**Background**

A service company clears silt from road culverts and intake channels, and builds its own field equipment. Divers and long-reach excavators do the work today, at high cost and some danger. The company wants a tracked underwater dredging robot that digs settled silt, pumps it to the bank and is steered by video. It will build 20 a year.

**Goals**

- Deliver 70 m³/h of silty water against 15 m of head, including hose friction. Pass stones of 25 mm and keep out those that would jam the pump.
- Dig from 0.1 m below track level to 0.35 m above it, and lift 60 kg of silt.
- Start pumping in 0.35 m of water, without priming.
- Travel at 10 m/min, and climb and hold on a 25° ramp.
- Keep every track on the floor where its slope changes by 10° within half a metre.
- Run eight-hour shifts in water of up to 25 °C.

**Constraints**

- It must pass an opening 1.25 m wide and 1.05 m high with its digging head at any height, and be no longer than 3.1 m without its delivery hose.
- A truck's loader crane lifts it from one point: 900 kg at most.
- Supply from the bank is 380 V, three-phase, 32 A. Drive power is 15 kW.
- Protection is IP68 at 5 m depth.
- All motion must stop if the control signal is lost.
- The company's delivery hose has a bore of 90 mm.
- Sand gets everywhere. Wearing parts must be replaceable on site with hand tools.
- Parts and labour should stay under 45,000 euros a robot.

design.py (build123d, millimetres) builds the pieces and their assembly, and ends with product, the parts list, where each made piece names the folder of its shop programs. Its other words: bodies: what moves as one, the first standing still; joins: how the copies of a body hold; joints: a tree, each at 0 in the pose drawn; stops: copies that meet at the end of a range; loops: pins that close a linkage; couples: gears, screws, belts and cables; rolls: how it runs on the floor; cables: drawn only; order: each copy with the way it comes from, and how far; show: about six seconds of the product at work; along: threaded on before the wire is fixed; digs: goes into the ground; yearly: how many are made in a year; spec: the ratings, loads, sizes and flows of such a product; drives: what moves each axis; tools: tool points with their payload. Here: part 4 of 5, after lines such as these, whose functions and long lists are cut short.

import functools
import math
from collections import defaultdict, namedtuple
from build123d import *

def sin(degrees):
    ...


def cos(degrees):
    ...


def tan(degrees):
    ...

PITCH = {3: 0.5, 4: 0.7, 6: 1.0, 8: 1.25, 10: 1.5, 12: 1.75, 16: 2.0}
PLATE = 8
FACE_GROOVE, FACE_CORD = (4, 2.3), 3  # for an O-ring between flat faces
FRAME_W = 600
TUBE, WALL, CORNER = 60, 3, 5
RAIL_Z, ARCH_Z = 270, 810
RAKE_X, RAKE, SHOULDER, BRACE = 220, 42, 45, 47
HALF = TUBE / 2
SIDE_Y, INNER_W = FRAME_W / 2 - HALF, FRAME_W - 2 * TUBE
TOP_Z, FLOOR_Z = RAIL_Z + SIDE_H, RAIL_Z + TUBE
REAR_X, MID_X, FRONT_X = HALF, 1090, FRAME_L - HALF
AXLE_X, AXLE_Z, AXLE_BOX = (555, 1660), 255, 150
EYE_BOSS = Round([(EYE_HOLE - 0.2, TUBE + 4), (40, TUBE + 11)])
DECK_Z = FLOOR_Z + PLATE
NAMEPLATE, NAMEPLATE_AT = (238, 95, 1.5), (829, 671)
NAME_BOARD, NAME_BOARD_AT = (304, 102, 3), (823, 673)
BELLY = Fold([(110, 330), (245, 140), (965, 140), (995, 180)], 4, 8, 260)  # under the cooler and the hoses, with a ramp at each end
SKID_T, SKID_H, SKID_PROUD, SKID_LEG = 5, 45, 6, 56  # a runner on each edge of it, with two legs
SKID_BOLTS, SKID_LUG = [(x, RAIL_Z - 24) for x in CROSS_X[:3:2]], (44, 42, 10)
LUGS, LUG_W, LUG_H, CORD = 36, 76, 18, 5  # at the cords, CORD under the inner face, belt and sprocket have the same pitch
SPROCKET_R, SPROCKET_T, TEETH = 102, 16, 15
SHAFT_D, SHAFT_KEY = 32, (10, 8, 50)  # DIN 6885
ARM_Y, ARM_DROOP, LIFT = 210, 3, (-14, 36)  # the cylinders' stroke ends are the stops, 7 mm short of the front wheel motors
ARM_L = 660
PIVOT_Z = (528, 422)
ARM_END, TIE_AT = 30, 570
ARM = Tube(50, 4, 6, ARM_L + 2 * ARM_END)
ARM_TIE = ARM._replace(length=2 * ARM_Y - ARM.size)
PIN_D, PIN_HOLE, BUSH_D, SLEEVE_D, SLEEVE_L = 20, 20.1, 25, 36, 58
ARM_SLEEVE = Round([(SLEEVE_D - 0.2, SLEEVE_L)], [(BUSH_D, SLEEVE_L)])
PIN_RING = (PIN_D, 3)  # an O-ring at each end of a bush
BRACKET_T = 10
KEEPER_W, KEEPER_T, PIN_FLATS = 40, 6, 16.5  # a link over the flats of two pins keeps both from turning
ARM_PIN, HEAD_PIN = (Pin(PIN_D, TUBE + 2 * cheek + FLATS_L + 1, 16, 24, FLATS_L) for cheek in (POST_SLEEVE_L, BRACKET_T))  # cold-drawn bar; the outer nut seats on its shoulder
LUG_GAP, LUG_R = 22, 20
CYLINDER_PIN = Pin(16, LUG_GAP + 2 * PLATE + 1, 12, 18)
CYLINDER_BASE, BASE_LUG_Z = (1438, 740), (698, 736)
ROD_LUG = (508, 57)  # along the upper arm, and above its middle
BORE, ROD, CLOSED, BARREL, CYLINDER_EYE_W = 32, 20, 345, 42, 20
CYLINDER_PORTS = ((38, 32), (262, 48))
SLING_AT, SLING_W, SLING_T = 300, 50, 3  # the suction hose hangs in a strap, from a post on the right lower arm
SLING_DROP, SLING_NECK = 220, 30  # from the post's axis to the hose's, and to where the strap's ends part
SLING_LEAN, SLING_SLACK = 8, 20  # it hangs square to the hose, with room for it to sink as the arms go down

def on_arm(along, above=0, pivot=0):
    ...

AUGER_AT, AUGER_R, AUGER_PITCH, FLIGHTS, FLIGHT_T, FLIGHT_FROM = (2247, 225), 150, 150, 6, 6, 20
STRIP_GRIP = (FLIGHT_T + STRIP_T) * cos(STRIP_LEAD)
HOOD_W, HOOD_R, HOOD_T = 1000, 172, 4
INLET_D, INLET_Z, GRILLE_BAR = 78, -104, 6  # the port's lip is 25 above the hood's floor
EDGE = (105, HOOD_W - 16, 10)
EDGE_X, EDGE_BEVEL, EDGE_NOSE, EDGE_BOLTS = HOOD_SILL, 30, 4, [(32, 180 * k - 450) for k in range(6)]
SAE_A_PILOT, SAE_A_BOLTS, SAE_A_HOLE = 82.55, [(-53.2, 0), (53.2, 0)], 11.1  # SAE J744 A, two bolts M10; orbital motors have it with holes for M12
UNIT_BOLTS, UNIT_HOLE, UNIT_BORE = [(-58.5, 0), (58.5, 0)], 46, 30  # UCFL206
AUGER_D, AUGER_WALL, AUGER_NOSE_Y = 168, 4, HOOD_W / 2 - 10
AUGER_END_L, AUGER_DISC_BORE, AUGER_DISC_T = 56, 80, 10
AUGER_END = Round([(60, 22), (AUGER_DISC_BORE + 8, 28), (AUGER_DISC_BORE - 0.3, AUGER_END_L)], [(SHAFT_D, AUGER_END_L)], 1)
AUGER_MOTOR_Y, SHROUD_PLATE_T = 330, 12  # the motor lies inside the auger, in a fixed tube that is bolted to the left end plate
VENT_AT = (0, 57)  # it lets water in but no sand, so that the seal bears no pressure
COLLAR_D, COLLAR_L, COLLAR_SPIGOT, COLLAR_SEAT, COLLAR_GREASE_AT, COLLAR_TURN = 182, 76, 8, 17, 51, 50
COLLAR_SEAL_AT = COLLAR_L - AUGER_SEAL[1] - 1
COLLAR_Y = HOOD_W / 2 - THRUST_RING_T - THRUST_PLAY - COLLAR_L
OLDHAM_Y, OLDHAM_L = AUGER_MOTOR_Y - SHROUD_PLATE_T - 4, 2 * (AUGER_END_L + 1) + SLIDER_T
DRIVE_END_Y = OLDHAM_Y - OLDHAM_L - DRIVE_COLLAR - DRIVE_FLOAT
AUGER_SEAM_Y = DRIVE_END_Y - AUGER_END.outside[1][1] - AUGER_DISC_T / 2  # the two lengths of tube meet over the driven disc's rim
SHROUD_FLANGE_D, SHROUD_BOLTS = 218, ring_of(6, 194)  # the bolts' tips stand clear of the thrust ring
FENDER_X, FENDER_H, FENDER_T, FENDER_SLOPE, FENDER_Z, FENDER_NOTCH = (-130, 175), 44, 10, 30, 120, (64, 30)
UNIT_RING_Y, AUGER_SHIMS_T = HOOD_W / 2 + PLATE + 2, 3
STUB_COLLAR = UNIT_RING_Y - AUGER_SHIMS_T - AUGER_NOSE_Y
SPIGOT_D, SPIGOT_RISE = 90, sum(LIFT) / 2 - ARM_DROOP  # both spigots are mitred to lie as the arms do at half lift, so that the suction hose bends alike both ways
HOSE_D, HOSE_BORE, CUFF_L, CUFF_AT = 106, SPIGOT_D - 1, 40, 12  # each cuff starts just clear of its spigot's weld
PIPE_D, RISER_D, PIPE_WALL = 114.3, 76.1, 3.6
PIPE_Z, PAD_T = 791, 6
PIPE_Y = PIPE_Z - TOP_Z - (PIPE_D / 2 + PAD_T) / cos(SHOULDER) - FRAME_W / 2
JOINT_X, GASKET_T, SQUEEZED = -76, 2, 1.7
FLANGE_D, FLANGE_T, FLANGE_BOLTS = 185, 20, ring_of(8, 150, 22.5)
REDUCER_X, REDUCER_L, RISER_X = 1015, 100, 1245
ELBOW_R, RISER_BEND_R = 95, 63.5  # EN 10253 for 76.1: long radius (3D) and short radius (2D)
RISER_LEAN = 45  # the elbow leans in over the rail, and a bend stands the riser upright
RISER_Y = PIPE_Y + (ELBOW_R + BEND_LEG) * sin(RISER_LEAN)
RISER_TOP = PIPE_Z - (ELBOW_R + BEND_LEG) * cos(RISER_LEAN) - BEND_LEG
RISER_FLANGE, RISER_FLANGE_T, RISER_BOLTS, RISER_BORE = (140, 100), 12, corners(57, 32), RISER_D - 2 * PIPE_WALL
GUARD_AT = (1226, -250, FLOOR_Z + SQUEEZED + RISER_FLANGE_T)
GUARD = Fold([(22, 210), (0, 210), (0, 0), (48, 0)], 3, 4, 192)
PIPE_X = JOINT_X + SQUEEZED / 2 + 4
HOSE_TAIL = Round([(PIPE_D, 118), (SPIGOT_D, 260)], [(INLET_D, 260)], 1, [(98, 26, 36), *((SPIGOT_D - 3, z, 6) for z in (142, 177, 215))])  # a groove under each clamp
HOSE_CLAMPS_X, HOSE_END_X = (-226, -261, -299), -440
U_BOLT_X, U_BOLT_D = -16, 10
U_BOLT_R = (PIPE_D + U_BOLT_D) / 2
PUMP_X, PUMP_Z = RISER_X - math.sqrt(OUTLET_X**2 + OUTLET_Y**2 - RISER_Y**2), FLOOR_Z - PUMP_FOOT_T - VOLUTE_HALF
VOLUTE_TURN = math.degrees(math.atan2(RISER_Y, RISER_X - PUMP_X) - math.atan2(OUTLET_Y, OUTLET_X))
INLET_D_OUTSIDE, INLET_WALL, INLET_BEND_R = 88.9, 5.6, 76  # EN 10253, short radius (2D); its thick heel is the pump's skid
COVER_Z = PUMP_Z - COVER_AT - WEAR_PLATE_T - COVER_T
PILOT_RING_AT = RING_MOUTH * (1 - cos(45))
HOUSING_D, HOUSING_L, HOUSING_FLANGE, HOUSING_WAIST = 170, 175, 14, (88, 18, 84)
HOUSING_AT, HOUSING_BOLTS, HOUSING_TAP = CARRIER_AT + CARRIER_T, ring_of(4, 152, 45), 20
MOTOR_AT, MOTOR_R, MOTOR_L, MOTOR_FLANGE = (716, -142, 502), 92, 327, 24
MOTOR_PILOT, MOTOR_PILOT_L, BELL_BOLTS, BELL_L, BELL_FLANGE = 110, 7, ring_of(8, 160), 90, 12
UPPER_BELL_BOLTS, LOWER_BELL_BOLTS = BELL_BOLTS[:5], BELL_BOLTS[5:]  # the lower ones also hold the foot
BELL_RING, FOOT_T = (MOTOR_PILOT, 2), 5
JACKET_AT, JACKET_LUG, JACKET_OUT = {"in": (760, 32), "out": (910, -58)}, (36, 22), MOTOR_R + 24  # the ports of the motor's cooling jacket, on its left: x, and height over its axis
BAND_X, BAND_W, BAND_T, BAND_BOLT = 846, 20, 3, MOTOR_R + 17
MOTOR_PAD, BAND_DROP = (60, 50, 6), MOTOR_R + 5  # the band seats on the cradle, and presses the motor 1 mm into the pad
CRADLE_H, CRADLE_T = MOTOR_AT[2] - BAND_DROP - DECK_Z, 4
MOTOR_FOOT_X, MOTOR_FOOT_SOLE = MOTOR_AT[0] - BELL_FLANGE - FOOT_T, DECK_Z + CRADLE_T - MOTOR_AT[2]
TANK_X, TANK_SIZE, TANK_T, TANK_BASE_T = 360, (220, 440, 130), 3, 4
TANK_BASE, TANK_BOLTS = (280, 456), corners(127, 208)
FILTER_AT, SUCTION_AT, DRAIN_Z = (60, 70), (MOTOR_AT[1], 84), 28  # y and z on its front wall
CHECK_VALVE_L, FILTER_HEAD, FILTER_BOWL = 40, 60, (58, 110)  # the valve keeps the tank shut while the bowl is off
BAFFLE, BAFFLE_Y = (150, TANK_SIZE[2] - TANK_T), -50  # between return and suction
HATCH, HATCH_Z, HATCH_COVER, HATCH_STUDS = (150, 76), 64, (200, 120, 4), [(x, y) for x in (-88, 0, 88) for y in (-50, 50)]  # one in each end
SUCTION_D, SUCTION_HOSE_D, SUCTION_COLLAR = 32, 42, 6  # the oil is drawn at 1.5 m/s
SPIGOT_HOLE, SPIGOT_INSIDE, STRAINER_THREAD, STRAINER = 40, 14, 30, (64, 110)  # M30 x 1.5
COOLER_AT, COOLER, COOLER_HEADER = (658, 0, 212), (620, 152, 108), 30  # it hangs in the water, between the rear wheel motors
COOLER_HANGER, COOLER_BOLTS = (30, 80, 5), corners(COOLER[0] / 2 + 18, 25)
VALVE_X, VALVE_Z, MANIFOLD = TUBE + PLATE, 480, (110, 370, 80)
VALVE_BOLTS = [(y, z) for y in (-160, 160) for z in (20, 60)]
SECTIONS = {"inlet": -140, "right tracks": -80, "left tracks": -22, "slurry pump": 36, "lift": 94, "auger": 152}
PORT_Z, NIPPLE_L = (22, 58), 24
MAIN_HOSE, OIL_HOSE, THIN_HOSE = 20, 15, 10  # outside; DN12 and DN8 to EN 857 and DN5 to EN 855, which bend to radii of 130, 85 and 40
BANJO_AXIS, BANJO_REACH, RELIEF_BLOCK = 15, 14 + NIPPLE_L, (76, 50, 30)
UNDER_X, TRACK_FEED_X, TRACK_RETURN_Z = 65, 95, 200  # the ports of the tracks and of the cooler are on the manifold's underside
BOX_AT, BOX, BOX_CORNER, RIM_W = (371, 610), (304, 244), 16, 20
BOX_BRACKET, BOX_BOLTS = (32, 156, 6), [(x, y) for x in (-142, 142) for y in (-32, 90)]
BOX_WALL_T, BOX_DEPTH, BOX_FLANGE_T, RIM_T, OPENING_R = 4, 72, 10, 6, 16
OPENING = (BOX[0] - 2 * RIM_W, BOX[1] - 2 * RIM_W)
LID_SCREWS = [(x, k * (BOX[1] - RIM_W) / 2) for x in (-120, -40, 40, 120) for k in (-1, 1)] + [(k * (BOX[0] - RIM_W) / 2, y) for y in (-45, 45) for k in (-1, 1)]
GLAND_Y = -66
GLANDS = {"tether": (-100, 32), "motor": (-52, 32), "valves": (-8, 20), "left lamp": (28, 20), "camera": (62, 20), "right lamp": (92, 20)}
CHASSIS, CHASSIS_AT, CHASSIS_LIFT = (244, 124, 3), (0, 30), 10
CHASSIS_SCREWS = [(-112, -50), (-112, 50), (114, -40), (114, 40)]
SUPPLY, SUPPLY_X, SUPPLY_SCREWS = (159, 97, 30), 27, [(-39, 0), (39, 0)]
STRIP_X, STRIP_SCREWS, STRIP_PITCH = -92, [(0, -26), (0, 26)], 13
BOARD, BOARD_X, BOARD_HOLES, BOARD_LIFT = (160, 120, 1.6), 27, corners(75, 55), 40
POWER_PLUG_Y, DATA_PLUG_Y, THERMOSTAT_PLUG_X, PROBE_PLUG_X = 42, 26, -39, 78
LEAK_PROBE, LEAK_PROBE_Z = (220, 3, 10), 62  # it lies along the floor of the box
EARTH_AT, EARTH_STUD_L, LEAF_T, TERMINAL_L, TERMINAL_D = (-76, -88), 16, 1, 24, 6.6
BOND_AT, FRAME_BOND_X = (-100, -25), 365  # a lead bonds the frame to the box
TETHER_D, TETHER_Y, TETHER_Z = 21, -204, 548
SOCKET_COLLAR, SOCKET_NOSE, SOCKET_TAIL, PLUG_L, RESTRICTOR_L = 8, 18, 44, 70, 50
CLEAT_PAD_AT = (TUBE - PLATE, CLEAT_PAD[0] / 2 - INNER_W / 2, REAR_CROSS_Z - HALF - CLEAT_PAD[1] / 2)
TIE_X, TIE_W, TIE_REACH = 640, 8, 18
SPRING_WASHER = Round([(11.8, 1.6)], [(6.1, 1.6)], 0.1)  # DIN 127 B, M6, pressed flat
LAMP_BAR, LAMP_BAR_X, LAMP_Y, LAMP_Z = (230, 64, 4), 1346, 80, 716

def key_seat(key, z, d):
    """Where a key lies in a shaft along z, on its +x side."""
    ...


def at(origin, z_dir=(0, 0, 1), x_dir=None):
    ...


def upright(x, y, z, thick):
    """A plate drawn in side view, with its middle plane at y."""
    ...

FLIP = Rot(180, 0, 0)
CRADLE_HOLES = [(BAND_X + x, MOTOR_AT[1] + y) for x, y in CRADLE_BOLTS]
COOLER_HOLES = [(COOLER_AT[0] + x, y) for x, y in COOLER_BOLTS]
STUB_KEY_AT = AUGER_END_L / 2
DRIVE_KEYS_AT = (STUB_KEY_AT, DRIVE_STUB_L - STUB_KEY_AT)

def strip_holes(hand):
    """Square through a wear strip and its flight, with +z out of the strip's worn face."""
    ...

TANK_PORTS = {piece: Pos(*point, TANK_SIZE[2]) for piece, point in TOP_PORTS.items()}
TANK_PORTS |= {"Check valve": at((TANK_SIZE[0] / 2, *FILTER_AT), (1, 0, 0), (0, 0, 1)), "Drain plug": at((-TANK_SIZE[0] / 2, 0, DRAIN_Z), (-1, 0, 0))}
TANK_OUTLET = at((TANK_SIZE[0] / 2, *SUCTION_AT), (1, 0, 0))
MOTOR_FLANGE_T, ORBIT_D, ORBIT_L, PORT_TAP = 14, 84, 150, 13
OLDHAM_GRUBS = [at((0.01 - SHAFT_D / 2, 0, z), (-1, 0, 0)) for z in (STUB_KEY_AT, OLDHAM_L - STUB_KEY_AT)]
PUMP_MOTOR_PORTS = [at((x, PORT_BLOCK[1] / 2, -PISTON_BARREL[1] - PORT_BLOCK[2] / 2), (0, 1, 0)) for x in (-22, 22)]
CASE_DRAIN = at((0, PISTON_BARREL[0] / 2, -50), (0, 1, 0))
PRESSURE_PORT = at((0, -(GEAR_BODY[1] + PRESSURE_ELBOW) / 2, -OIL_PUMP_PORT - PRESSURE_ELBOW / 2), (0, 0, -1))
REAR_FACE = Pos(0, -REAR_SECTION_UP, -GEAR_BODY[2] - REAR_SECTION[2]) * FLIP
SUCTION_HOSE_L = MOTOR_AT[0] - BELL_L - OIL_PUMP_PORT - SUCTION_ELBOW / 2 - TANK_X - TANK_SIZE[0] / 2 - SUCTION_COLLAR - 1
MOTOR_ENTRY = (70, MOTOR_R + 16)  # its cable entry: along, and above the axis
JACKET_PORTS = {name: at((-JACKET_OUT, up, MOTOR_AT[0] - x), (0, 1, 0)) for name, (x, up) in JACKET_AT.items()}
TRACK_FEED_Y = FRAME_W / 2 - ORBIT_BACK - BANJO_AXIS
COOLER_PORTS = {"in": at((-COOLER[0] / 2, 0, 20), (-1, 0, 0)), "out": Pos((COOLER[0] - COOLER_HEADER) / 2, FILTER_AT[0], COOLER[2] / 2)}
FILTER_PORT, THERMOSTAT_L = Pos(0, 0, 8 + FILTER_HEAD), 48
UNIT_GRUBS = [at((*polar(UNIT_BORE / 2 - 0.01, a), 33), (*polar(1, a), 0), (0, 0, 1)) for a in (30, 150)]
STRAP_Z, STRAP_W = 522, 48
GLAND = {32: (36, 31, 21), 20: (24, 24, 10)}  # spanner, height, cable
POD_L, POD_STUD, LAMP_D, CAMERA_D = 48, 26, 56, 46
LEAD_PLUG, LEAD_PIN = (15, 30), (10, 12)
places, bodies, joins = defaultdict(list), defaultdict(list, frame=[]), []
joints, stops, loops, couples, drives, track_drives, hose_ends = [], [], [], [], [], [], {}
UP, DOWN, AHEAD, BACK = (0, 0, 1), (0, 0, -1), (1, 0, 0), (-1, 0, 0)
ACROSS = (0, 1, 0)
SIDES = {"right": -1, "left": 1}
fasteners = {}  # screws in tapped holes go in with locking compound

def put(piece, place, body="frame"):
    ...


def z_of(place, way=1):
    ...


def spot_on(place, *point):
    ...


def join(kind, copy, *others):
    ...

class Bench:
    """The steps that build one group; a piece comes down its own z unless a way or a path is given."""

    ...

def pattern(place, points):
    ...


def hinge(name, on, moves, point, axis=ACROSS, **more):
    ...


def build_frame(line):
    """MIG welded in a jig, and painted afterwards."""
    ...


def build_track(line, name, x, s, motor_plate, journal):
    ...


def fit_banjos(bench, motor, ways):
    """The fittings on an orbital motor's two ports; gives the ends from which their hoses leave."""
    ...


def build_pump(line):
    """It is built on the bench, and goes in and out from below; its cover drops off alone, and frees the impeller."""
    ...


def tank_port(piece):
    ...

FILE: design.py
def build_power_pack(line):
    bench, floor = Bench("oil tank"), Pos(TANK_X, 0, DECK_Z + TANK_BASE_T)
    shell = bench.fit("Tank shell", floor)
    for port in TANK_PORTS.values():
        bench.fit("Port boss", floor * port * Pos(0, 0, -TANK_T), weld=[shell])
    spigot = bench.fit("Tank spigot", floor * TANK_OUTLET * Pos(0, 0, -SPIGOT_INSIDE), weld=[shell])
    bench.fit("Tank baffle", floor * upright(TANK_SIZE[0] / 2 - TANK_T, BAFFLE_Y, 0, TANK_T), DOWN, 140, weld=[shell])
    base = bench.fit("Tank base", Pos(TANK_X, 0, DECK_Z), DOWN, weld=[shell])
    for s in SIDES.values():
        end = bench.fit("Tank end", floor * upright(0, s * (TANK_SIZE[1] + TANK_T) / 2, 0, TANK_T), (0, s, 0), weld=[shell, base])
        hatch = floor * at((0, s * (TANK_SIZE[1] / 2 + TANK_T), HATCH_Z), (0, s, 0))
        bench.fit("Tank stud", pattern(hatch, HATCH_STUDS), weld=[end])
        if s < 0:
            bench.fit("Strainer", floor * TANK_OUTLET * Pos(0, 0, -SPIGOT_INSIDE) * FLIP, path=[(-40, 0, 0), (0, 0, HATCH_Z - SUCTION_AT[1]), (0, -160, 0)])
        bench.fit("Tank gasket", hatch * Pos(0, 0, (SQUEEZED - GASKET_T) / 2), travel=30)
        bench.fit("Tank cover", hatch * Pos(0, 0, SQUEEZED), travel=30)
        bench.nuts("ISO4032", 6, pattern(hatch * Pos(0, 0, SQUEEZED + HATCH_COVER[2]), HATCH_STUDS), travel=14)
    line.take(bench, UP, 480)
    line.screws("ISO4017", 8, 16, pattern(floor, TANK_BOLTS))
    for piece in TANK_PORTS:
        line.fit(piece, tank_port(piece), travel=50 if piece == "Oil thermostat" else 20)
    line.fit("Return filter", FILTER, travel=20)
    line.fit("Oil cooler", Pos(COOLER_AT), DOWN, 150)
    line.screws("ISO4017", 8, 12, [Pos(x, y, FLOOR_Z - COOLER_HANGER[2]) * FLIP for x, y in COOLER_HOLES])
    mouth = floor * TANK_OUTLET * Pos(0, 0, SUCTION_COLLAR) * Rot(0, 0, -90)
    hose = line.fit("Oil hose", mouth, travel=40)
    join("press", hose, spigot)
    for z in (13, SUCTION_HOSE_L - 12):
        join("clamp", line.fit("Worm clamp", mouth * Pos(0, 0, z)), hose)

    bench = Bench("cradle with pad")
    cradle = bench.fit("Motor cradle", Pos(BAND_X, MOTOR_AT[1], DECK_Z))
    join("glue", bench.fit("Motor pad", Pos(BAND_X, MOTOR_AT[1], DECK_Z + CRADLE_H)), cradle)
    line.take(bench, (0, -1, 0), 340)
    line.fit("Motor foot", Pos(MOTOR_FOOT_X, *MOTOR_AT[1:]), path=[(0, 40, 0), (0, 0, 480)])
    line.screws("ISO4017", 8, 16, [Pos(x, y, DECK_Z + CRADLE_T) for x, y in CRADLE_HOLES if x > BAND_X])
    line.screws("ISO4017", 8, 20, [Pos(x, y, DECK_Z + CRADLE_T + FOOT_T) for x, y in CRADLE_HOLES if x < BAND_X])
    bench = Bench("power pack")
    case, _, rotor = bench.unit([("Blue motor", None), ("Motor flange", None), ("Motor rotor", "motor rotor")], MOTOR)
    bench.fit("Jaw coupling", MOTOR * Pos(0, 0, 5), body="motor rotor")
    bench.fit("Bell O ring", MOTOR * Pos(0, 0, PILOT_RING_AT), in_place="opened")
    bench.fit("Bell housing", MOTOR, travel=100)
    bench.screws("ISO4762", 10, 30, pattern(MOTOR * Pos(0, 0, BELL_FLANGE), UPPER_BELL_BOLTS))
    bench.fit("Motor O ring", MOTOR * Pos(0, 0, BELL_L - PILOT_RING_AT), travel=20)
    bench.unit([("Oil pump", None), ("Oil pump shaft", "motor rotor")], OIL_PUMP, -1)
    bench.screws("ISO4762", 10, 35, pattern(MOTOR * Pos(0, 0, BELL_L + MOTOR_FLANGE_T), SAE_A_BOLTS))
    line.take(bench, path=[(26, 0, 0), (0, 0, 60), (-26, 0, 0), (0, 0, 360)])
    hoop = at((BAND_X, *MOTOR_AT[1:]), UP, ACROSS)
    line.fit("Motor band", hoop, path=[(0, 0, 191), (0, 40, 0), (0, 0, 230)])
    for s, bolts in ((1, LOWER_BELL_BOLTS[:1]), (-1, LOWER_BELL_BOLTS[1:])):
        aside = [(0, 60, 0), (0, 0, 450)] if s > 0 else [(0, -150, 0)]
        line.screws("ISO4762", 10, 35, pattern(MOTOR * Pos(0, 0, BELL_FLANGE + FOOT_T), bolts), then=aside)
        line.screws("ISO4017", 8, 20, hoop * Pos(s * BAND_BOLT, 0, BAND_T - BAND_DROP), then=aside)
        line.nuts("ISO7040", 8, hoop * Pos(s * BAND_BOLT, 0, -BAND_DROP - CRADLE_T) * FLIP, travel=15, then=aside)
    line.fit("Jacket banjo", list(JACKET_BANJOS.values()), travel=20)
    line.fit("Valve bank", Pos(VALVE_X, 0, VALVE_Z), UP, 340)
    line.screws("ISO4017", 10, 25, [at((TUBE, y, VALVE_Z + z), BACK) for y, z in VALVE_BOLTS])
    hinge("oil pump", "frame", "motor rotor", MOTOR.position, BACK)
    drives.append({"joint": "oil pump", "by": [case, rotor], "rated": 49, "peak": 100, "speed": 17400})  # 15 kW, two poles


def build_belly(line):
    bench = Bench("belly guard")
    plate = bench.fit("Belly plate", Location())
    for s in SIDES.values():
        bench.fit("Skid", upright(0, s * (BELLY.width + SKID_T) / 2, 0, SKID_T), (0, s, 0), weld=[plate])
    line.take(bench, DOWN, 220)
    for s in SIDES.values():
        line.screws("ISO4017", 10, 16, [at((x, s * (BELLY.width / 2 + SKID_T), z), (0, s, 0)) for x, z in SKID_BOLTS])


def fit_lugs(bench, stud, turns):
    for k, turn in enumerate(turns, 1):
        bench.fit("Earth lug", stud * Pos(0, 0, k * LEAF_T) * Rot(0, 0, turn), travel=EARTH_STUD_L)
    top = stud * Pos(0, 0, (len(turns) + 1) * LEAF_T)
    bench.fit("Spring washer", top, travel=EARTH_STUD_L)
    bench.nuts("ISO4032", 6, top * Pos(0, 0, SPRING_WASHER.outside[0][1]), travel=EARTH_STUD_L)


def build_box(line):
    def level(z):
        return BOX_BACK * Pos(0, 0, z)

    bench = Bench("control box")  # TIG welded and leak tested
    back = bench.fit("Box back", BOX_BACK)
    bench.fit("Weld bush", pattern(level(PLATE) * Pos(*CHASSIS_AT), CHASSIS_SCREWS), weld=[back])
    earth, bond = level(PLATE) * Pos(*EARTH_AT), BOX_BACK * Pos(*BOND_AT) * FLIP
    for stud in (earth, bond):
        bench.fit("Earth stud", stud, weld=[back])
    walls = []
    for turn in (0, 180):
        walls.append(bench.fit("Box wall", level(PLATE + BOX_DEPTH / 2) * Rot(0, 0, turn) * Rot(90, 0, 0), (0, -1, 0), weld=[back, *walls]))
    z = PLATE + BOX_DEPTH
    bench.fit("Box flange", level(z), weld=walls)
    for x, d in GLANDS.values():
        bench.fit(f"Gland M{d}", BOX_BACK * Pos(x, GLAND_Y) * FLIP, travel=20)
    fit_lugs(bench, earth, (180, 0))  # the earth cores of tether and motor
    fit_lugs(bench, bond, (0,))
    join("glue", bench.fit("Leak probe", PROBE, path=[(0, 0, 30), (0, -60, 0)]), *walls)
    tray = Bench("chassis with supply")
    tray.fit("Chassis", CHASSIS_TOP * Pos(0, 0, -CHASSIS[2]))
    tray.fit("Power supply", CHASSIS_TOP * Pos(SUPPLY_X, 0))
    tray.screws("ISO4762", 3, 6, pattern(CHASSIS_TOP * Pos(SUPPLY_X, 0, -CHASSIS[2]) * FLIP, SUPPLY_SCREWS))
    tray.fit("Terminal strip", CHASSIS_TOP * Pos(STRIP_X, 0))
    tray.screws("ISO4762", 3, 10, pattern(CHASSIS_TOP * Pos(STRIP_X, 0, 5), STRIP_SCREWS))
    tray.fit("Standoff", pattern(CHASSIS_TOP * Pos(BOARD_X, 0), BOARD_HOLES))
    bench.take(tray, (0, -1, 0), 90)
    bench.screws("ISO4762", 4, 8, pattern(CHASSIS_TOP, CHASSIS_SCREWS))
    bench.fit("Controller board", BOARD_AT)
    bench.screws("ISO4762", 3, 6, pattern(BOARD_AT * Pos(0, 0, BOARD[2]), BOARD_HOLES))
    z += BOX_FLANGE_T
    lid = Bench("lid with seal")
    lid.fit("Lid", level(z))
    lid.fit("Lid seal", level(z + FACE_GROOVE[1] / 2), -1, 20)
    bench.take(lid, (0, -1, 0))
    z += PLATE
    bench.fit("Lid rim", level(z))
    bench.screws("ISO10642", 6, 25, pattern(level(z + RIM_T), LID_SCREWS))
    line.take(bench, (0, -1, 0), 200)
    line.screws("ISO4017", 8, 16, [level(-BOX_BRACKET[2]) * Pos(x, y) * FLIP for x, y in BOX_BOLTS])
    fit_lugs(line, FRAME_BOND, (180,))
    line.fit("Tether socket", SOCKET, travel=60)
    line.fit("Tether plug", SOCKET * Pos(0, 0, SOCKET_COLLAR + SOCKET_NOSE), travel=40)


def clamp_hose(line, piece, place, spigot, clamps, body="frame"):
    hose = line.fit(piece, place, travel=160, body=body)
    for z in clamps:
        join("clamp", line.fit("Hose clamp", place * Pos(0, 0, z), travel=180, body=body), hose)
    join("press", hose, spigot)

def build_pipe(line):
    def along(x, way=AHEAD):
        return at((x, PIPE_Y, PIPE_Z), way)

    lean, outlet = Vector(0, sin(RISER_LEAN), -cos(RISER_LEAN)), Pos(RISER_X, RISER_Y, FLOOR_Z)
    line.fit("Riser gasket", outlet * Pos(0, 0, (SQUEEZED - GASKET_T) / 2), UP, 260)
    bench = Bench("delivery pipe")
    last = bench.fit("Top pipe", along(PIPE_X))
    bench.fit("Pipe flange", along(JOINT_X + SQUEEZED / 2), -1, weld=[last])
    bend = at((RISER_X - ELBOW_R, PIPE_Y, PIPE_Z), AHEAD, tuple(lean))
    second = at(Vector(RISER_X, PIPE_Y, PIPE_Z) + lean * ELBOW_R, tuple(lean), (0, lean.Z, -lean.Y))
    for piece, place in (("Reducer", along(REDUCER_X)), ("Neck pipe", along(REDUCER_X + REDUCER_L)), ("Elbow", bend), ("Riser bend", second), ("Riser", Pos(RISER_X, RISER_Y, RISER_TOP) * FLIP)):
        last = bench.fit(piece, place, weld=[last])
    for bolt in pattern(along(JOINT_X + SQUEEZED / 2 + FLANGE_T), FLANGE_BOLTS):
        bench.screws("ISO4017", 12, 60, bolt, then=[(0, bolt.position.Y - PIPE_Y, bolt.position.Z - PIPE_Z)])
    bench.fit("Riser flange", outlet * Pos(0, 0, SQUEEZED), -1, weld=[last])
    line.take(bench, UP, 500)
    line.fit("Pump guard", at(GUARD_AT, UP, ACROSS), (0, -1, 0), 120)
    flange = outlet * Pos(0, 0, SQUEEZED + RISER_FLANGE_T)
    line.screws("ISO4017", 10, 30, pattern(flange * Pos(0, 0, GUARD.thick), RISER_BOLTS[:2]), then=[(0, 0, 220), (0, -150, 0)])
    line.screws("ISO4017", 10, 25, pattern(flange, RISER_BOLTS[2:]))
    line.fit("U bolt", PAD * Pos(U_BOLT_X, 0, PAD_T + PIPE_D / 2), travel=160)
    line.nuts("ISO7040", 10, pattern(PAD * Pos(U_BOLT_X, 0) * FLIP, [(0, -U_BOLT_R), (0, U_BOLT_R)]))
    line.fit("Pipe gasket", along(JOINT_X + GASKET_T / 2, BACK))
    bench = Bench("hose coupling")
    face = JOINT_X - SQUEEZED / 2
    tail = bench.fit("Hose tail", along(face - 4, BACK))
    bench.fit("Pipe flange", along(face, BACK), -1, weld=[tail])
    line.take(bench, BACK)
    line.nuts("ISO7040", 12, pattern(along(face - FLANGE_T, BACK), FLANGE_BOLTS), travel=19)
    clamp_hose(line, "Discharge hose", at((HOSE_X, PIPE_Y, PIPE_Z), BACK, (0, 1, 0)), tail, [HOSE_X - x for x in HOSE_CLAMPS_X])


def pin_through(line, piece, pin, points, s, body, way_in=()):
    """One pin, or the two of a pair of arms with their keeper on the inner side."""
    middles = [at((x, s * (ARM_Y - pin.flats / 2), z), (0, s, 0)) for x, z in points]
    line.fit(piece, [middle * Pos(0, 0, -pin.grip / 2 - pin.end) for middle in middles], travel=pin.grip + 2 * pin.end, body=body)
    inner = pin.grip / 2
    if pin.flats:
        inner += KEEPER_T - pin.flats
        y = ARM_Y - pin.flats / 2 - inner + KEEPER_T / 2
        line.fit("Keeper", upright(points[0][0], s * y, sum(z for _, z in points) / 2, KEEPER_T), body=body, path=[(0, -s * 45, 0), *way_in])
    for seat, then in ((Pos(0, 0, pin.grip / 2), ()), (FLIP * Pos(0, 0, inner), way_in)):
        line.nuts("ISO7040", pin.thread, [middle * seat for middle in middles], body, then=then)


def weld_arm(bench, s, pivot, tie=()):
    x, z = on_arm(-ARM_END, 0, pivot)
    arm = bench.fit("Arm", at((x, s * ARM_Y, z), ARM_WAY, ACROSS), (0, s, 0), weld=tie)
    ends = [(on_arm(along, 0, pivot), tuple(k * v for v in ARM_WAY)) for along, k in ((0, -1), (ARM_L, 1))]
    seats = [at((x, s * (ARM_Y - SLEEVE_L / 2), z), (0, s, 0), way) for (x, z), way in ends]
    return arm, [(bench.fit("Arm sleeve", seat, weld=[arm]), seat) for seat in seats]


def press_bushes(bench, sleeves):
    """Each is greased through the open end of its arm."""
    for sleeve, seat in sleeves:
        join("press", bench.fit("Arm bush", seat * Pos(0, 0, PIN_RING[1])), sleeve)
        bench.fit("Pin O ring", [seat * Pos(0, 0, z) for z in (PIN_RING[1] / 2, SLEEVE_L - PIN_RING[1] / 2)], in_place="opened")
        bench.fit("Grease nipple", seat * at((ARM_SLEEVE.outside[0][0] / 2, 0, SLEEVE_L / 2), AHEAD), travel=25)


def build_head():
    bench = Bench("auger head", "head")
    hood = bench.fit("Hood", HEAD)
    sill = HEAD * Pos(EDGE_X, 0, -HOOD_R)
    lip = bench.fit("Lip beam", sill, AHEAD, weld=[hood])
    for piece, s in (("Bearing end plate", -1), ("Motor end plate", 1)):
        plate = bench.fit(piece, HEAD * upright(0, s * (HOOD_W + PLATE) / 2, 0, PLATE), (0, s, 0), weld=[hood, lip])
        bench.fit("Fender", [HEAD * at((0, s * (HOOD_W / 2 + PLATE), k * FENDER_Z - s * FENDER_T / 2), (0, 0, s)) for k in (-1, 1)], (0, s, 0), weld=[plate])
    for y in [s * ARM_Y + k * (TUBE + BRACKET_T) / 2 for s in SIDES.values() for k in (-1, 1)]:
        bench.fit("Head bracket", HEAD * upright(0, y, 0, BRACKET_T), (-1, 0, 1), weld=[hood])
    spigot = bench.fit("Spigot", SPIGOTS["head"], weld=[hood])
    bench.fit("Wear edge", sill * Pos(0, 0, -EDGE[2]), DOWN)
    bench.screws("ISO10642", 10, 25, [hole * FLIP for hole in pattern(sill * Pos(0, 0, -EDGE[2]), EDGE_BOLTS)])  # with thread locker; they end flush, so that no stone catches under the flights

    def end(s, y, way=1):
        return HEAD * at((0, s * y, 0), (0, s * way, 0), DOWN)

    bench.screws("ISO4017", 12, 40, pattern(end(-1, HOOD_W / 2, -1), UNIT_BOLTS))
    auger = Bench("auger", "auger")
    nose = AUGER_NOSE_Y
    tube = auger.fit("Auger tube", end(-1, nose, -1))
    for s, y in ((-1, nose), (1, DRIVE_END_Y)):
        web = auger.fit("Auger disc", end(s, y - AUGER_END.outside[1][1], -1), -1, weld=[tube])
        auger.fit("Auger end", end(s, y, -1), -1, weld=[web])
    drive_tube = auger.fit("Drive tube", end(1, AUGER_SEAM_Y), weld=[tube])
    for piece, s in (("Left flight", -1), ("Right flight", 1)):
        last = []
        for k in range(FLIGHTS):  # the two hands end half a turn apart, so that no stone wedges between them
            y = s * (FLIGHT_FROM + (k + 0.5) * AUGER_PITCH / 2)
            last = [auger.fit(piece, end(1, y) * Rot(0, 0, 180 * (k + (s < 0))), (0, s, 0), 480, weld=[drive_tube if y > AUGER_SEAM_Y else tube, *last])]
    mouth = end(1, COLLAR_Y) * Rot(0, 0, -90 - COLLAR_TURN)  # its grease nipple lies in the lee of the last flight
    collar = auger.fit("Auger collar", mouth, weld=[drive_tube, *last])
    join("press", auger.fit("Auger bush", mouth * Pos(0, 0, COLLAR_SEAT)), collar)
    join("press", auger.fit("Auger seal", mouth * Pos(0, 0, COLLAR_SEAL_AT), travel=30), collar)  # open side to the water: fresh grease drives the sand out
    auger.fit("Grease nipple", mouth * at((AUGER_D / 2, 0, COLLAR_GREASE_AT), AHEAD), travel=10)
    for hand, s in (("Left", -1), ("Right", 1)):
        flights = places[f"{hand} flight"]
        for k in (0, 1):  # every second flight faces the same way; its strip comes in sideways between two turns
            auger.fit(f"{hand} wear strip", flights[k::2], path=[(0, -s * 40, 0), (0, 0, s * (2 * k - 1) * 200)])
            for hole in strip_holes(s):
                seats = [place * hole for place in flights[k::2]]
                auger.screws("ISO10642", 8, 25, seats)
                auger.nuts("ISO7040", 8, [seat * Pos(0, 0, -STRIP_GRIP) * FLIP for seat in seats], travel=14)
    bench.take(auger, path=[(115, 0, 0), (260, 0, -80)])
    bench.fit("Thrust ring", end(1, HOOD_W / 2, -1), AHEAD, 320)
    stub = Bench("auger stub with key", "auger")
    stub.fit("Auger stub", end(-1, nose - AUGER_END_L))
    stub.fit("Key 10x8x50", end(-1, nose - AUGER_END_L) * key_seat(SHAFT_KEY, STUB_KEY_AT, SHAFT_D), travel=20)
    bench.take(stub, (0, -1, 0))
    bench.fit("Auger shims", end(-1, nose + STUB_COLLAR), travel=60, body="auger")
    unit = [put("Bearing unit", end(-1, HOOD_W / 2 + PLATE), "head"), put("Bearing unit ring", end(-1, UNIT_RING_Y), "auger")]
    bench.step(unit, (0, -1, 0), 60)
    for grub in UNIT_GRUBS:
        bench.screws("ISO4026", 6, 5, end(-1, UNIT_RING_Y) * grub * Pos(0, 0, 5), "auger")
    bench.nuts("ISO7040", 12, pattern(end(-1, HOOD_W / 2 + PLATE + MOTOR_FLANGE_T), UNIT_BOLTS))
    shroud = Bench("auger motor in its shroud", "head")
    sleeve = shroud.fit("Shroud tube", HEAD * at((0, AUGER_MOTOR_Y, 0), ACROSS))
    shroud.fit("Shroud plate", AUGER_MOTOR, weld=[sleeve])
    flange = HEAD * at((0, HOOD_W / 2 + PLATE, 0), ACROSS)
    shroud.fit("Shroud flange", flange, weld=[sleeve])
    motor = shroud.unit([("Auger motor", None), ("Auger motor shaft", "auger")], end(1, AUGER_MOTOR_Y, -1), -1, 270, turn=90)
    shroud.screws("ISO4762", 12, 25, pattern(AUGER_MOTOR * Pos(0, 0, -MOTOR_FLANGE_T) * FLIP, SAE_A_BOLTS))
    shroud.fit("Vent plug", AUGER_MOTOR * Pos(*VENT_AT, SHROUD_PLATE_T), travel=15)
    coupling, shank = end(1, OLDHAM_Y, -1), end(1, OLDHAM_Y - OLDHAM_L + AUGER_END_L, -1)
    shroud.fit("Oldham coupling", coupling, body="auger")
    stub = Bench("drive stub with keys", "auger")
    stub.fit("Drive stub", shank)
    stub.fit("Key 10x8x50", [shank * key_seat(SHAFT_KEY, z, SHAFT_D) for z in DRIVE_KEYS_AT], travel=20)
    shroud.take(stub, (0, -1, 0))
    shroud.screws("ISO4026", 6, 8, [coupling * grub * Pos(0, 0, 8) for grub in OLDHAM_GRUBS], "auger")
    bench.take(shroud, ACROSS, 420)
    bench.screws("ISO4017", 8, 16, pattern(flange * Pos(0, 0, PLATE), SHROUD_BOLTS))
    hose_ends["auger"] = fit_banjos(bench, AUGER_MOTOR, (UP, UP))
    hinge("auger", "head", "auger", HEAD.position)
    drives.append({"joint": "auger", "by": motor, "rated": 350, "peak": 400, "speed": 360})  # 200 cc at 14 MPa, and stalled at 16
    return bench, spigot


def build_arms(line):
    hinge("lift", "frame", "upper arms", (FRONT_X, 0, PIVOT_Z[0]), (0, -1, 0), range=list(LIFT))
    for side, s in SIDES.items():
        bench = Bench(f"{side} lower arm", f"{side} lower arm")
        arm, sleeves = weld_arm(bench, s, 1)
        if side == "right":
            bench.fit("Sling post", SLING * at((0, ARM.size / 2 - ARM_Y, 0), ACROSS), weld=[arm])
        press_bushes(bench, sleeves)
        line.take(bench, AHEAD, 500)
        hinge(bench.name, "frame", bench.name, (FRONT_X, s * ARM_Y, PIVOT_Z[1]), (0, -1, 0))
    bench, sleeves = Bench("upper arms", "upper arms"), []
    x, z = on_arm(TIE_AT)
    tie = bench.fit("Arm tie", at((x, -ARM_TIE.length / 2, z), ACROSS, ARM_WAY))
    lug = on_arm(*ROD_LUG)
    for s in SIDES.values():
        arm, more = weld_arm(bench, s, 0, [tie])
        sleeves += more
        for k in (-1, 1):
            bench.fit("Rod lug", upright(lug[0], s * ARM_Y + k * (LUG_GAP + PLATE) / 2, lug[1], PLATE) * Rot(0, 0, -ARM_DROOP), UP, weld=[arm])
    press_bushes(bench, sleeves)
    line.take(bench, ARM_WAY, 760)
    for s in SIDES.values():
        pin_through(line, "Arm pin", ARM_PIN, [on_arm(0, 0, pivot) for pivot in (0, 1)], s, "frame", [(150, 0, 0), (0, 0, 400)])


def mount_head(line):
    (x, z), lug = on_arm(ARM_L), on_arm(*ROD_LUG)
    hinge("head", "upper arms", "head", (x, 0, z), (0, -1, 0))
    head, spigot = build_head()
    line.take(head, AHEAD, 200)
    for side, s in SIDES.items():
        pin_through(line, "Head pin", HEAD_PIN, [on_arm(ARM_L, 0, pivot) for pivot in (0, 1)], s, "head")
        x, z = on_arm(ARM_L, 0, 1)
        loops.append({"between": [f"{side} lower arm", "head"], "at": (x, s * ARM_Y, z), "axis": ACROSS})
        base, way = cylinder_base(s), tuple(CYLINDER_WAY.normalized())
        parts = [put("Cylinder barrel", base, f"{side} barrel"), put("Cylinder rod", base * Pos(CYLINDER_WAY.length - CLOSED, 0), f"{side} rod")]
        line.step(parts, z_of(base), 300)
        pin_through(line, "Cylinder pin", CYLINDER_PIN, [CYLINDER_BASE], s, "frame")
        pin_through(line, "Cylinder pin", CYLINDER_PIN, [lug], s, "upper arms")
        hinge(f"{side} cylinder swing", "frame", f"{side} barrel", base.position, (0, -1, 0))
        joints.append({"name": f"{side} cylinder stroke", "type": "slide", "on": f"{side} barrel", "moves": f"{side} rod", "at": (lug[0], s * ARM_Y, lug[1]), "axis": way})
        loops.append({"between": [f"{side} rod", "upper arms"], "at": (lug[0], s * ARM_Y, lug[1]), "axis": ACROSS})
    drives.append({"joint": "lift", "by": parts, "rated": 2400, "peak": 2750, "speed": 8})  # both cylinders pulling at 14 MPa on their shortest lever; one is named for the pair
    return spigot


PAD = at((0, PIPE_Y, PIPE_Z), (0, -sin(SHOULDER), cos(SHOULDER))) * Pos(0, 0, -PIPE_D / 2 - PAD_T)
PUMP = Pos(PUMP_X, 0, PUMP_Z)
VOLUTE = PUMP * Rot(0, 0, VOLUTE_TURN)
PUMP_MOTOR = PUMP * Pos(0, 0, HOUSING_AT + HOUSING_L) * FLIP * Rot(0, 0, 90)
INLET_END = (PUMP_X + INLET_BEND_R, 0, COVER_Z - INLET_BEND_R)
SOCKET = at((CLEAT_PAD_AT[0], TETHER_Y, TETHER_Z), BACK)
MOTOR = at(MOTOR_AT, BACK, (0, -1, 0))
OIL_PUMP = MOTOR * Pos(0, 0, BELL_L) * FLIP
FILTER = tank_port("Check valve") * Pos(0, 0, CHECK_VALVE_L)
COOLER_ENDS = {name: spot_on(Pos(COOLER_AT) * port, 0, 0, NIPPLE_L) for name, port in COOLER_PORTS.items()}
JACKET_TOWARD = {"in": COOLER_ENDS["out"], "out": spot_on(FILTER * FILTER_PORT, 0, 0, NIPPLE_L + 85)}
JACKET_BANJOS = {name: at(spot_on(MOTOR * JACKET_PORTS[name], 0, 0, 0), UP, (x - JACKET_AT[name][0], y - MOTOR_AT[1] - JACKET_OUT, 0)) for name, (x, y, _) in JACKET_TOWARD.items()}
BOX_BACK = at((BOX_AT[0], -FRAME_W / 2 - BOX_BRACKET[2], BOX_AT[1]), (0, -1, 0))
PROBE = BOX_BACK * Pos(0, BOX_WALL_T - OPENING[1] / 2, LEAK_PROBE_Z)
FRAME_BOND = at((FRAME_BOND_X, -SIDE_Y, TOP_Z - TUBE), DOWN)
CHASSIS_TOP = BOX_BACK * Pos(*CHASSIS_AT, PLATE + CHASSIS_LIFT + CHASSIS[2])
BOARD_AT = CHASSIS_TOP * Pos(BOARD_X, 0, BOARD_LIFT)
HEAD = Pos(AUGER_AT[0], 0, AUGER_AT[1])
AUGER_MOTOR = HEAD * at((0, AUGER_MOTOR_Y, 0), (0, -1, 0))
HOSE_X = JOINT_X - SQUEEZED / 2 - 4 - HOSE_TAIL.outside[0][1]
ARM_WAY = (cos(ARM_DROOP), 0, -sin(ARM_DROOP))
CYLINDER_WAY = Vector(on_arm(*ROD_LUG)[0] - CYLINDER_BASE[0], 0, on_arm(*ROD_LUG)[1] - CYLINDER_BASE[1])
SLING = Pos(on_arm(SLING_AT, 0, 1)[0], 0, on_arm(SLING_AT, 0, 1)[1])
SLING_HUNG, SLING_WAY = SLING * Rot(0, SLING_LEAN, 0), (cos(SLING_LEAN), 0, -sin(SLING_LEAN))
SPIGOTS = {body: at(root, (k * cos(SPIGOT_RISE), 0, k * sin(SPIGOT_RISE)), (-k * sin(SPIGOT_RISE), 0, k * cos(SPIGOT_RISE))) for body, root, k in (("frame", INLET_END, 1), ("head", spot_on(HEAD, -HOOD_R, 0, INLET_Z), -1))}
CUFFS = {body: spigot * Pos(0, 0, CUFF_AT) * Rot(0, 0, 90) for body, spigot in SPIGOTS.items()}
PODS = [("Lamp", -LAMP_Y), ("Camera", 0), ("Lamp", LAMP_Y)]


def cylinder_base(s):
    return at((CYLINDER_BASE[0], s * ARM_Y, CYLINDER_BASE[1]), (-CYLINDER_WAY.Z, 0, CYLINDER_WAY.X), tuple(CYLINDER_WAY))


def build_robot():
    line = Bench("robot")
    frame = build_frame(line)
    for end, x in zip(("rear", "front"), AXLE_X):
        for side, s in SIDES.items():
            build_track(line, f"{end} {side}", x, s, *frame[x, s])
    for s in SIDES.values():
        for x, turn, ways in zip(AXLE_X, (0, 90 * s), ((BACK, AHEAD), (BACK, BACK))):
            hose_ends[x, s] = fit_banjos(line, at((x, s * FRAME_W / 2, AXLE_Z), (0, s, 0)) * Rot(0, 0, turn), ways)
    build_arms(line)
    pump_spigot = build_pump(line)
    build_box(line)
    build_power_pack(line)
    build_belly(line)
    build_pipe(line)
    for piece, y in PODS:
        pod, _ = line.unit([(piece, None), (f"{piece} glass", None)], at((LAMP_BAR_X + LAMP_BAR[2], y, LAMP_Z), AHEAD))
        line.nuts("ISO7040", 16, at((LAMP_BAR_X, y, LAMP_Z), BACK), travel=POD_STUD)
        join("press", line.fit("Lead plug", at((LAMP_BAR_X + LAMP_BAR[2] - POD_STUD, y, LAMP_Z), BACK), travel=20), pod)
    clamp_hose(line, "Suction cuff", CUFFS["frame"], pump_spigot, [CUFF_L / 2])
    head_spigot = mount_head(line)
    clamp_hose(line, "Suction cuff", CUFFS["head"], head_spigot, [CUFF_L / 2], "head")
    line.fit("Hose sling", SLING_HUNG * at((0, 0, 0), AHEAD), body="right lower arm", in_place="wound")
    line.screws("ISO4017", 10, 25, SLING * at((0, SLING_T, 0), ACROSS), "right lower arm")
    line.fit("Eye bolt", at((MID_X, 0, ARCH_Z - TUBE - 4 + EYE_BOSS.outside[-1][1])))
    join("glue", line.fit("Nameplate", at((NAMEPLATE_AT[0], -FRAME_W / 2 - NAME_BOARD[2], NAMEPLATE_AT[1]), (0, -1, 0))), frame["name board"])
    join("tie", line.fit("Recovery strap", Pos(REAR_X, -SIDE_Y, STRAP_Z), in_place="tied"), frame["posts", -1][0])
    join("tie", line.fit("Cable tie", at((TIE_X, -SIDE_Y, TOP_Z - HALF), AHEAD), in_place="tied"), frame["top", -1])
    return line.steps


order = build_robot()

# ================================================================ cables and hoses
def run(d, *bends, body="frame", place=Location(), widest=14, straight=0):
    """Points and directions along straights between corners, each corner rounded as widely as its legs allow; both ends stay straight for a ferrule."""
    points = [(place * Pos(p)).position for p in bends]
    legs = [b - a for a, b in zip(points, points[1:])]
    ways = [leg.normalized() for leg in legs]
    halves = [0, *(tan(a.get_angle(b) / 2) for a, b in zip(ways, ways[1:])), 0]
    stations = [(points[0], ways[0])]
    for k in range(1, len(legs)):
        radius = min(widest * d, *((legs[i].length - 0.5 - straight * ((i == 0) + (i == len(legs) - 1))) / (halves[i] + halves[i + 1]) for i in (k - 1, k)))
        reach, inward = radius * halves[k], (ways[k] - ways[k - 1]).normalized()
        stations += [(points[k] - ways[k - 1] * reach, ways[k - 1]), (points[k] + inward * (math.hypot(radius, reach) - radius), (ways[k - 1] + ways[k]).normalized()), (points[k] + ways[k] * reach, ways[k])]
    stations = [a for a, b in zip(stations, stations[1:] + [(points[-1], None)]) if a is stations[0] or (b[0] - a[0]).length > d / 2 and (a[0] - points[0]).length > d / 2]
    return [[body, [round(v, 2) for v in p], [round(v, 4) for v in way]] for p, way in stations + [(points[-1], ways[-1])]]


def lay(d, *bends, then=(), finish="black rubber", **where):
    cables.append({"d": d, "finish": finish, "through": run(d, *bends, **where) + list(then)})


def gland(name, z, y=GLAND_Y):
    return spot_on(BOX_BACK, GLANDS[name][0], y, z)


def lay_cables():
    level, plugs = BOX_AT[1] + GLAND_Y, PLATE + CHASSIS_LIFT + CHASSIS[2] + BOARD_LIFT + 5.5
    edge, left = CHASSIS_AT[1] - BOARD[1] / 2, BOARD_X - BOARD[0] / 2
    plug = spot_on(SOCKET, 0, 0, SOCKET_COLLAR + SOCKET_NOSE + PLUG_L + RESTRICTOR_L)
    lay(TETHER_D, gland("tether", PLATE), gland("tether", BOX_BACK.position.Y - TETHER_Y), (170, TETHER_Y, TETHER_Z), spot_on(SOCKET, 0, 0, -PLATE - SOCKET_TAIL), straight=PLATE + GLAND[32][1])
    lay(TETHER_D, plug, (plug[0] - 45, *plug[1:]), (-225, -212, 690), (-330, -215, 745), (-480, -215, 690), (-640, -215, 540))
    lug = (TERMINAL_L, 0, LEAF_T + TERMINAL_D / 2)
    ends = [spot_on(stud, *lug) for stud in (BOX_BACK * Pos(*BOND_AT) * FLIP, FRAME_BOND * Rot(0, 0, 180))]
    cables.append({"d": 4, "finish": "green plastic", "through": [["frame", list(end), list(AHEAD)] for end in ends]})
    entry = spot_on(MOTOR, 0, MOTOR_ENTRY[1], 40 - MOTOR_ENTRY[0])
    lay(20, gland("motor", PLATE), gland("motor", -116), (520, -190, entry[2]), (600, -190, entry[2]), (680, *entry[1:]), entry, straight=PLATE + GLAND[32][1])
    junction = (VALVE_X + MANIFOLD[0] / 2 + 50, -85, VALVE_Z + MANIFOLD[2] + 64)
    lay(10, gland("valves", plugs, edge), gland("valves", plugs), gland("valves", -75), (375, -165, 535), (330, -135, 600), (270, *junction[1:]), junction)
    switch = spot_on(tank_port("Oil thermostat"), 0, 0, THERMOSTAT_L)
    lay(6, switch, (*switch[:2], junction[2]), (junction[0], switch[1], junction[2]))
    for k, (name, (_, y)) in enumerate(zip(("right lamp", "camera", "left lamp"), PODS)):
        x, z, stud = BOX_AT[0] + GLANDS[name][0], 622 + 14 * k, LAMP_BAR_X + LAMP_BAR[2] - POD_STUD - LEAD_PLUG[1]
        lay(10, gland(name, plugs, edge), gland(name, plugs), (x, -228, level), (x + 1.2 * (z - level), -228, z), (1000 - 50 * k, -228, z), (1150 - 50 * k, y, LAMP_Z - 16), (1230, y, LAMP_Z), (stud, y, LAMP_Z), widest=5)

    wire = functools.partial(lay, place=BOX_BACK)
    clamp = PLATE + CHASSIS_LIFT + CHASSIS[2] + 6
    poles = [CHASSIS_AT[1] + (k - 1.5) * STRIP_PITCH for k in range(5)]
    cores = [f"{colour} plastic" for colour in ("brown", "black", "grey", "red", "blue")]  # U, V, W, L, N
    for name, s, lane, count, tier in (("tether", -1, 28, 5, 1), ("motor", 1, 27, 3, 2)):
        for k, (y, core) in enumerate(zip(poles[:count], cores)):
            x0, y0, top = GLANDS[name][0] + 2.5 * (-1, 1, -1, 1, 1)[k], GLAND_Y + 6 - 6 * (k // 2), clamp + 37.5 + 4.5 * k
            wire(4, (x0, y0, PLATE), (x0, y0, top), (STRIP_X + s * lane, y, top), (STRIP_X + s * lane, y, clamp), (STRIP_X + s * 11.5, y, clamp), finish=core)
        x0, y0, barrel = GLANDS[name][0] + 2.5 * s, GLAND_Y - 6, PLATE + tier * LEAF_T + TERMINAL_D / 2
        x, y = EARTH_AT[0] + s * TERMINAL_L, EARTH_AT[1]
        wire(4, (x0, y0, PLATE), (x0, y0, 45), (x + 24 * s, y, 45), (x + 24 * s, y, barrel), (x, y, barrel), finish="green plastic", widest=3.3)
    for y, core in zip(poles[3:], cores[3:]):
        wire(2.5, (STRIP_X + 11.5, y, clamp), (SUPPLY_X - SUPPLY[0] / 2, y, clamp + 2), finish=core)
    for k, core in zip((-0.5, 0.5), cores[3:]):
        y = CHASSIS_AT[1] + POWER_PLUG_Y + 5.08 * k
        wire(2.5, (SUPPLY_X - SUPPLY[0] / 2, y, clamp + 2), (left - 16, y, clamp + 2), (left - 16, y, plugs), (left + 3, y, plugs), finish=core)
    x, y = GLANDS["tether"][0] + 7.5, CHASSIS_AT[1] + DATA_PLUG_Y
    wire(4, (x, GLAND_Y, PLATE), (x, GLAND_Y, 86), (x, y, 86), (left - 16, y, plugs), (left, y, plugs), finish="violet plastic")
    x = GLANDS["motor"][0] + 7.5
    wire(4, (x, GLAND_Y, PLATE), (x, GLAND_Y, 24), (THERMOSTAT_PLUG_X, GLAND_Y, plugs), (THERMOSTAT_PLUG_X, edge, plugs), finish="white plastic")
    floor = BOX_WALL_T + LEAK_PROBE[1] - OPENING[1] / 2
    wire(3, (PROBE_PLUG_X, floor, LEAK_PROBE_Z), (PROBE_PLUG_X, floor + 25, LEAK_PROBE_Z), (PROBE_PLUG_X, edge - 15, plugs), (PROBE_PLUG_X, edge, plugs), finish="white plastic")


def hose(d, *bends, **more):
    lay(d, *bends, straight=2 * d, **more)

def lay_hoses():
    x0, (low, high) = VALVE_X + MANIFOLD[0] + NIPPLE_L, (VALVE_Z + z for z in PORT_Z)
    x1, x2, under = VALVE_X + UNDER_X, VALVE_X + TRACK_FEED_X, VALVE_Z - NIPPLE_L
    y, top = SECTIONS["inlet"], spot_on(OIL_PUMP * PRESSURE_PORT, 0, 0, NIPPLE_L)
    hose(MAIN_HOSE, top, (440, *top[1:]), (290, y, high), (x0, y, high))
    rear = spot_on(OIL_PUMP * REAR_FACE, 0, 0, NIPPLE_L)
    hose(OIL_HOSE, rear, (370, *rear[1:]), (270, y, low), (x0, y, low))
    hose(MAIN_HOSE, (x1, 0, under), (x1, *COOLER_ENDS["in"][1:]), COOLER_ENDS["in"])
    inlet, outlet = (spot_on(banjo, BANJO_REACH, 0, BANJO_AXIS) for banjo in JACKET_BANJOS.values())
    hose(MAIN_HOSE, COOLER_ENDS["out"], (*COOLER_ENDS["out"][:2], inlet[2]), inlet)
    hose(MAIN_HOSE, outlet, spot_on(JACKET_BANJOS["out"], BANJO_REACH + 70, 0, BANJO_AXIS), JACKET_TOWARD["out"], spot_on(FILTER * FILTER_PORT, 0, 0, NIPPLE_L))
    for side, s in SIDES.items():
        (rear_in, rear_out), (front_in, front_out) = (hose_ends[x, s] for x in AXLE_X)
        feed, rail = s * TRACK_FEED_Y, s * (SIDE_Y - 12)  # inside the belly guard, then up under the rail, between its axle boxes
        hose(OIL_HOSE, (x2, feed, under), (x2, feed, AXLE_Z), rear_in, widest=7)
        hose(OIL_HOSE, rear_out, (690, feed, AXLE_Z), (920, rail, AXLE_Z), (1390, rail, AXLE_Z), (1520, *front_in[1:]), front_in)
        hose(OIL_HOSE, front_out, (1520, *front_out[1:]), (1390, rail, front_out[2]), (920, rail, front_out[2]), (700, feed, front_out[2]), (590, feed, TRACK_RETURN_Z), (x1, feed, TRACK_RETURN_Z), (x1, feed, under))
        y, barrel = SECTIONS["lift"] + 13 * s, cylinder_base(s)
        (base, base_up), (gland_end, gland_up) = CYLINDER_PORTS
        tails = ((base, -s * 72, 0), (base, -s * 9, base_up)), ((20, -s * 55, gland_up + 8), (110, 0, gland_up + 4), (gland_end - NIPPLE_L, 0, gland_up))
        for k, (z, tail) in enumerate(zip((low, high), tails)):  # under the front arch, and past the barrel's pivot
            rail, lane = 680 + 14 * k, (s * 132, 702 + 29 * k)
            lay(THIN_HOSE, (x0, y, z), (440 - 50 * k, y, z), (540 - 50 * k, y, rail), (640, y, rail), (900, s * 170, rail), (1090, *lane), *[(1428, *lane)][:k], *(spot_on(barrel, *p) for p in tail))
            for station in cables[-1]["through"]:
                station[0] = f"{side} barrel" if station[1][0] > CYLINDER_BASE[0] else "frame"
    y = SECTIONS["slurry pump"]
    for z, port, rise in zip((low, high), PUMP_MOTOR_PORTS, (640, 560)):
        end = spot_on(PUMP_MOTOR * port, 0, 0, NIPPLE_L)
        hose(MAIN_HOSE, (x0, y, z), (rise, y, z), (rise + 260, *end[1:]), end)
    start, end = spot_on(tank_port("Banjo"), BANJO_REACH, 0, BANJO_AXIS), spot_on(PUMP_MOTOR * CASE_DRAIN, 0, 0, NIPPLE_L)
    hose(OIL_HOSE, start, (580, *start[1:]), (780, start[1], end[2]), (920, start[1], end[2]), (1040, *end[1:]), end)
    y, gap = SECTIONS["auger"], sum(PIVOT_Z) / 2
    for k, (z, end) in enumerate(zip((low, high), hose_ends["auger"][::-1])):
        lane, over = ARM_Y + 9 * (2 * k - 1), AUGER_AT[1] + HOOD_R + 65
        arm = run(OIL_HOSE, *[(x, lane, z) for x, z in (on_arm(along, ARM.size / 2 + 9, 1) for along in (160, ARM_L - 160))], body="left lower arm")
        head = run(OIL_HOSE, (AUGER_AT[0] - 130, lane, over), (end[0], lane, over), (*end[:2], over), end, body="head", widest=6)
        lay(OIL_HOSE, (x0, y, z), (480, y, z), (700, 220, z), (1000, 220, z), (1200, lane, gap), (FRONT_X - 50, lane, gap), then=arm + head)
    # The suction hose is 725 long between its cuffs, and arches through its sling; at each end of the lift it lies in an S of about 3.5 diameters' radius.
    # With the blade on the floor its lowest point is just behind the head's cuff, 13 above the floor
    pump, head = ([body, list(spot_on(CUFFS[body], 0, 0, CUFF_L)), list(z_of(CUFFS[body], way))] for body, way in (("frame", 1), ("head", -1)))
    cables.append({"d": HOSE_D, "finish": "black rubber", "through": [pump, ["right lower arm", list(spot_on(SLING_HUNG, 0, 0, -SLING_DROP)), list(SLING_WAY)], head]})


# Supply: the tether brings 380 V 32 A three-phase, 220 V 1 A for the controls, the protective earth and two signal pairs; fuses, overload relay, earth-leakage trip,
# contactor and stop button are in the surface cabinet, which is left out. It ends in a keyed plug of ten contacts (U, V, W, L, N, a leading earth, four signals), which takes its pull.
# Blue motor, 15 kW 30 A: socket > terminal strip > motor cable. Earth: socket > the box's stud > motor cable, and a lead from box to frame.
# Its thermostat and the oil's (valve loom) lie in series on an input of the board, which reports to the cabinet; so does the leak probe (its lead).
# 24 V 6.5 A, from the power supply through the board's six branch fuses: nine valve coils of 0.8 A, five on at most (a protected switch each, valve loom); two lamps of 0.4 A
# (one switch, a cable each); the camera, 0.13 A (its cable; its video pair passes to the tether). 5 V 0.1 A, on the board: controller, RS-485, leak probe.
# Oil: tank > strainer > double pump > valve bank > motors and cylinders > cooler > the blue motor's jacket > filter > check valve > tank. Each pump has its own relief valve, the large one's at 14.5 MPa and the small one's at 16.
# The large pump, 14.5 cc and 39 l/min, feeds the impeller unthrottled, and loses 1 MPa on the way: 33 N m at the blue motor when dredging, 35 at the rating, and 37 at most: slurry of density 1.4 would ask 38, so there its relief valve opens and the impeller slows a little.
# The small one, 4 cc and 11 l/min, is shared by auger, tracks (the two of a side in series) and lift, and loses 2 MPa: 6 N m in soft silt, 11 at their ratings. It turns the auger
# at 40 r/min and creeps at 1.8 m/min, which gathers the 32 m3/h of silt that the slurry can carry; as the impeller is slowed or stopped, its oil joins in and gives the full speeds.
# So the blue motor gives 39 of its 49 N m in plain dredging, 46 with every drive at its rating, and 48 with both relief valves open.
# Heat, with the blue motor's loss: 4.9 kW when only pumping, 5.8 in soft silt, 8.5 with the auger stalled. The cooler, fouled by a quarter, holds the oil 20, 24 and 35 K above the water.
# The oil swells and the rods displace 1 l in all. It is charged and topped up by a hand pump through the fill coupling, and bled at the compensator, the highest point,
# until the level rod stands half out. Most ties of hoses and leads are left out
cables = []
lay_cables()
lay_hoses()

# ================================================================ what each piece is made of
STEEL, STRONG, STAINLESS, ALUMINIUM = "mild steel S235", "structural steel S355", "stainless steel 304", "aluminium 6061-T6"
RED, BLACK, BRIGHT = "#c4161c paint", "black paint", "stainless steel"
MADE = {
    (STEEL, RED): "Rear rail, Main rail, Top rail, Bay rail, Rake, Right rear post, Left rear post, Middle post, Front post, Inner post, Post cap, Shoulder, Arch top, Lifting beam, Eye boss, Brace, Cross member, Axle box, Valve plate, Box bracket, Name board, Pipe pad, Lamp bar, Cleat pad, Post sleeve, Arm, Arm tie, Arm sleeve, Motor end plate, Bearing end plate, Fender, Skid lug, Sling post, Auger tube, Drive tube, Auger disc, Shroud plate, Shroud flange",
    (STRONG, RED): "Base lug, Doubler, Rod lug, Head bracket, Hood, Lip beam, Shroud tube, Auger end, Auger collar, Right flight, Left flight",
    (STRONG, BLACK): "Motor plate, Inner carrier, Outer carrier, Pivot boss, Sprocket, Suction cover, Belly plate, Skid",
    (STEEL, BLACK): "Deck, Top pipe, Neck pipe, Riser, Pipe flange, Riser flange, Hose tail, Spigot, Pump foot, Pump guard, Motor foot, Motor cradle, Tank base, Tank shell, Tank end, Tank baffle, Tank cover, Port boss, Tank spigot",
    (STAINLESS, BRIGHT): "Journal, Spacer, Bearing spacer, Tension block, Stop flange, Hub cap, Wheel housing, Wheel axle, Arm pin, Head pin, Cylinder pin, Keeper, Auger stub, Pump shaft, Impeller washer, Motor band, Box flange",
    (STAINLESS, RED): "Box back, Box wall",
    (STAINLESS, "#d2281e paint"): "Lid",
    ("stainless steel 420", BRIGHT): "Impeller, Seal sleeve",  # hardened
    ("alloy steel 42CrMo4", BLACK): "Volute, Back plate",
    ("steel C45", BLACK): "Sprocket hub",
    ("alloy steel 42CrMo4", "zinc steel"): "Stop pin, Drive stub",  # from quenched and tempered bar
    ("steel C45", "blackened steel"): "Coupling sleeve",
    ("wear steel 450 HB", BLACK): "Wear edge, Wear plate, Right wear strip, Left wear strip",
    ("cast iron", BLACK): "Seal carrier, Bearing housing",
    ("phosphor bronze", "bronze"): "Liner, Arm bush",
    ("acetal (POM)", "black plastic"): "Thrust ring",
    (ALUMINIUM, "#202226 anodised aluminium"): "Idler, Road wheel, Bell housing",
    (ALUMINIUM, "#dfe2ec paint"): "Lid rim, Nameplate",
    (ALUMINIUM, "aluminium"): "Chassis",
    ("rubber NBR", "black rubber"): "Riser gasket, Tank gasket, Motor pad",
    ("rubber NBR", "light grey rubber"): "Pipe gasket",
    ("FR4", "green"): "Controller board",
}
pieces = {name: {"folder": name.lower().replace(" ", "_"), "material": material, "finish": finish} for (material, finish), names in MADE.items() for name in names.split(", ")}
pieces |= {name: {"bought": size, "material": "stainless steel A4", "finish": BRIGHT} for name, size in fasteners.items()}


def crawl(distance):
    return {"roll": distance, **{drive: round(math.degrees(distance / (SPROCKET_R + CORD))) for drive in track_drives}}


def thread(d, start, end, male=False, pitch=None):
    return {"male": male, "d": d, "pitch": pitch or PITCH[d], "from": start, "to": end}
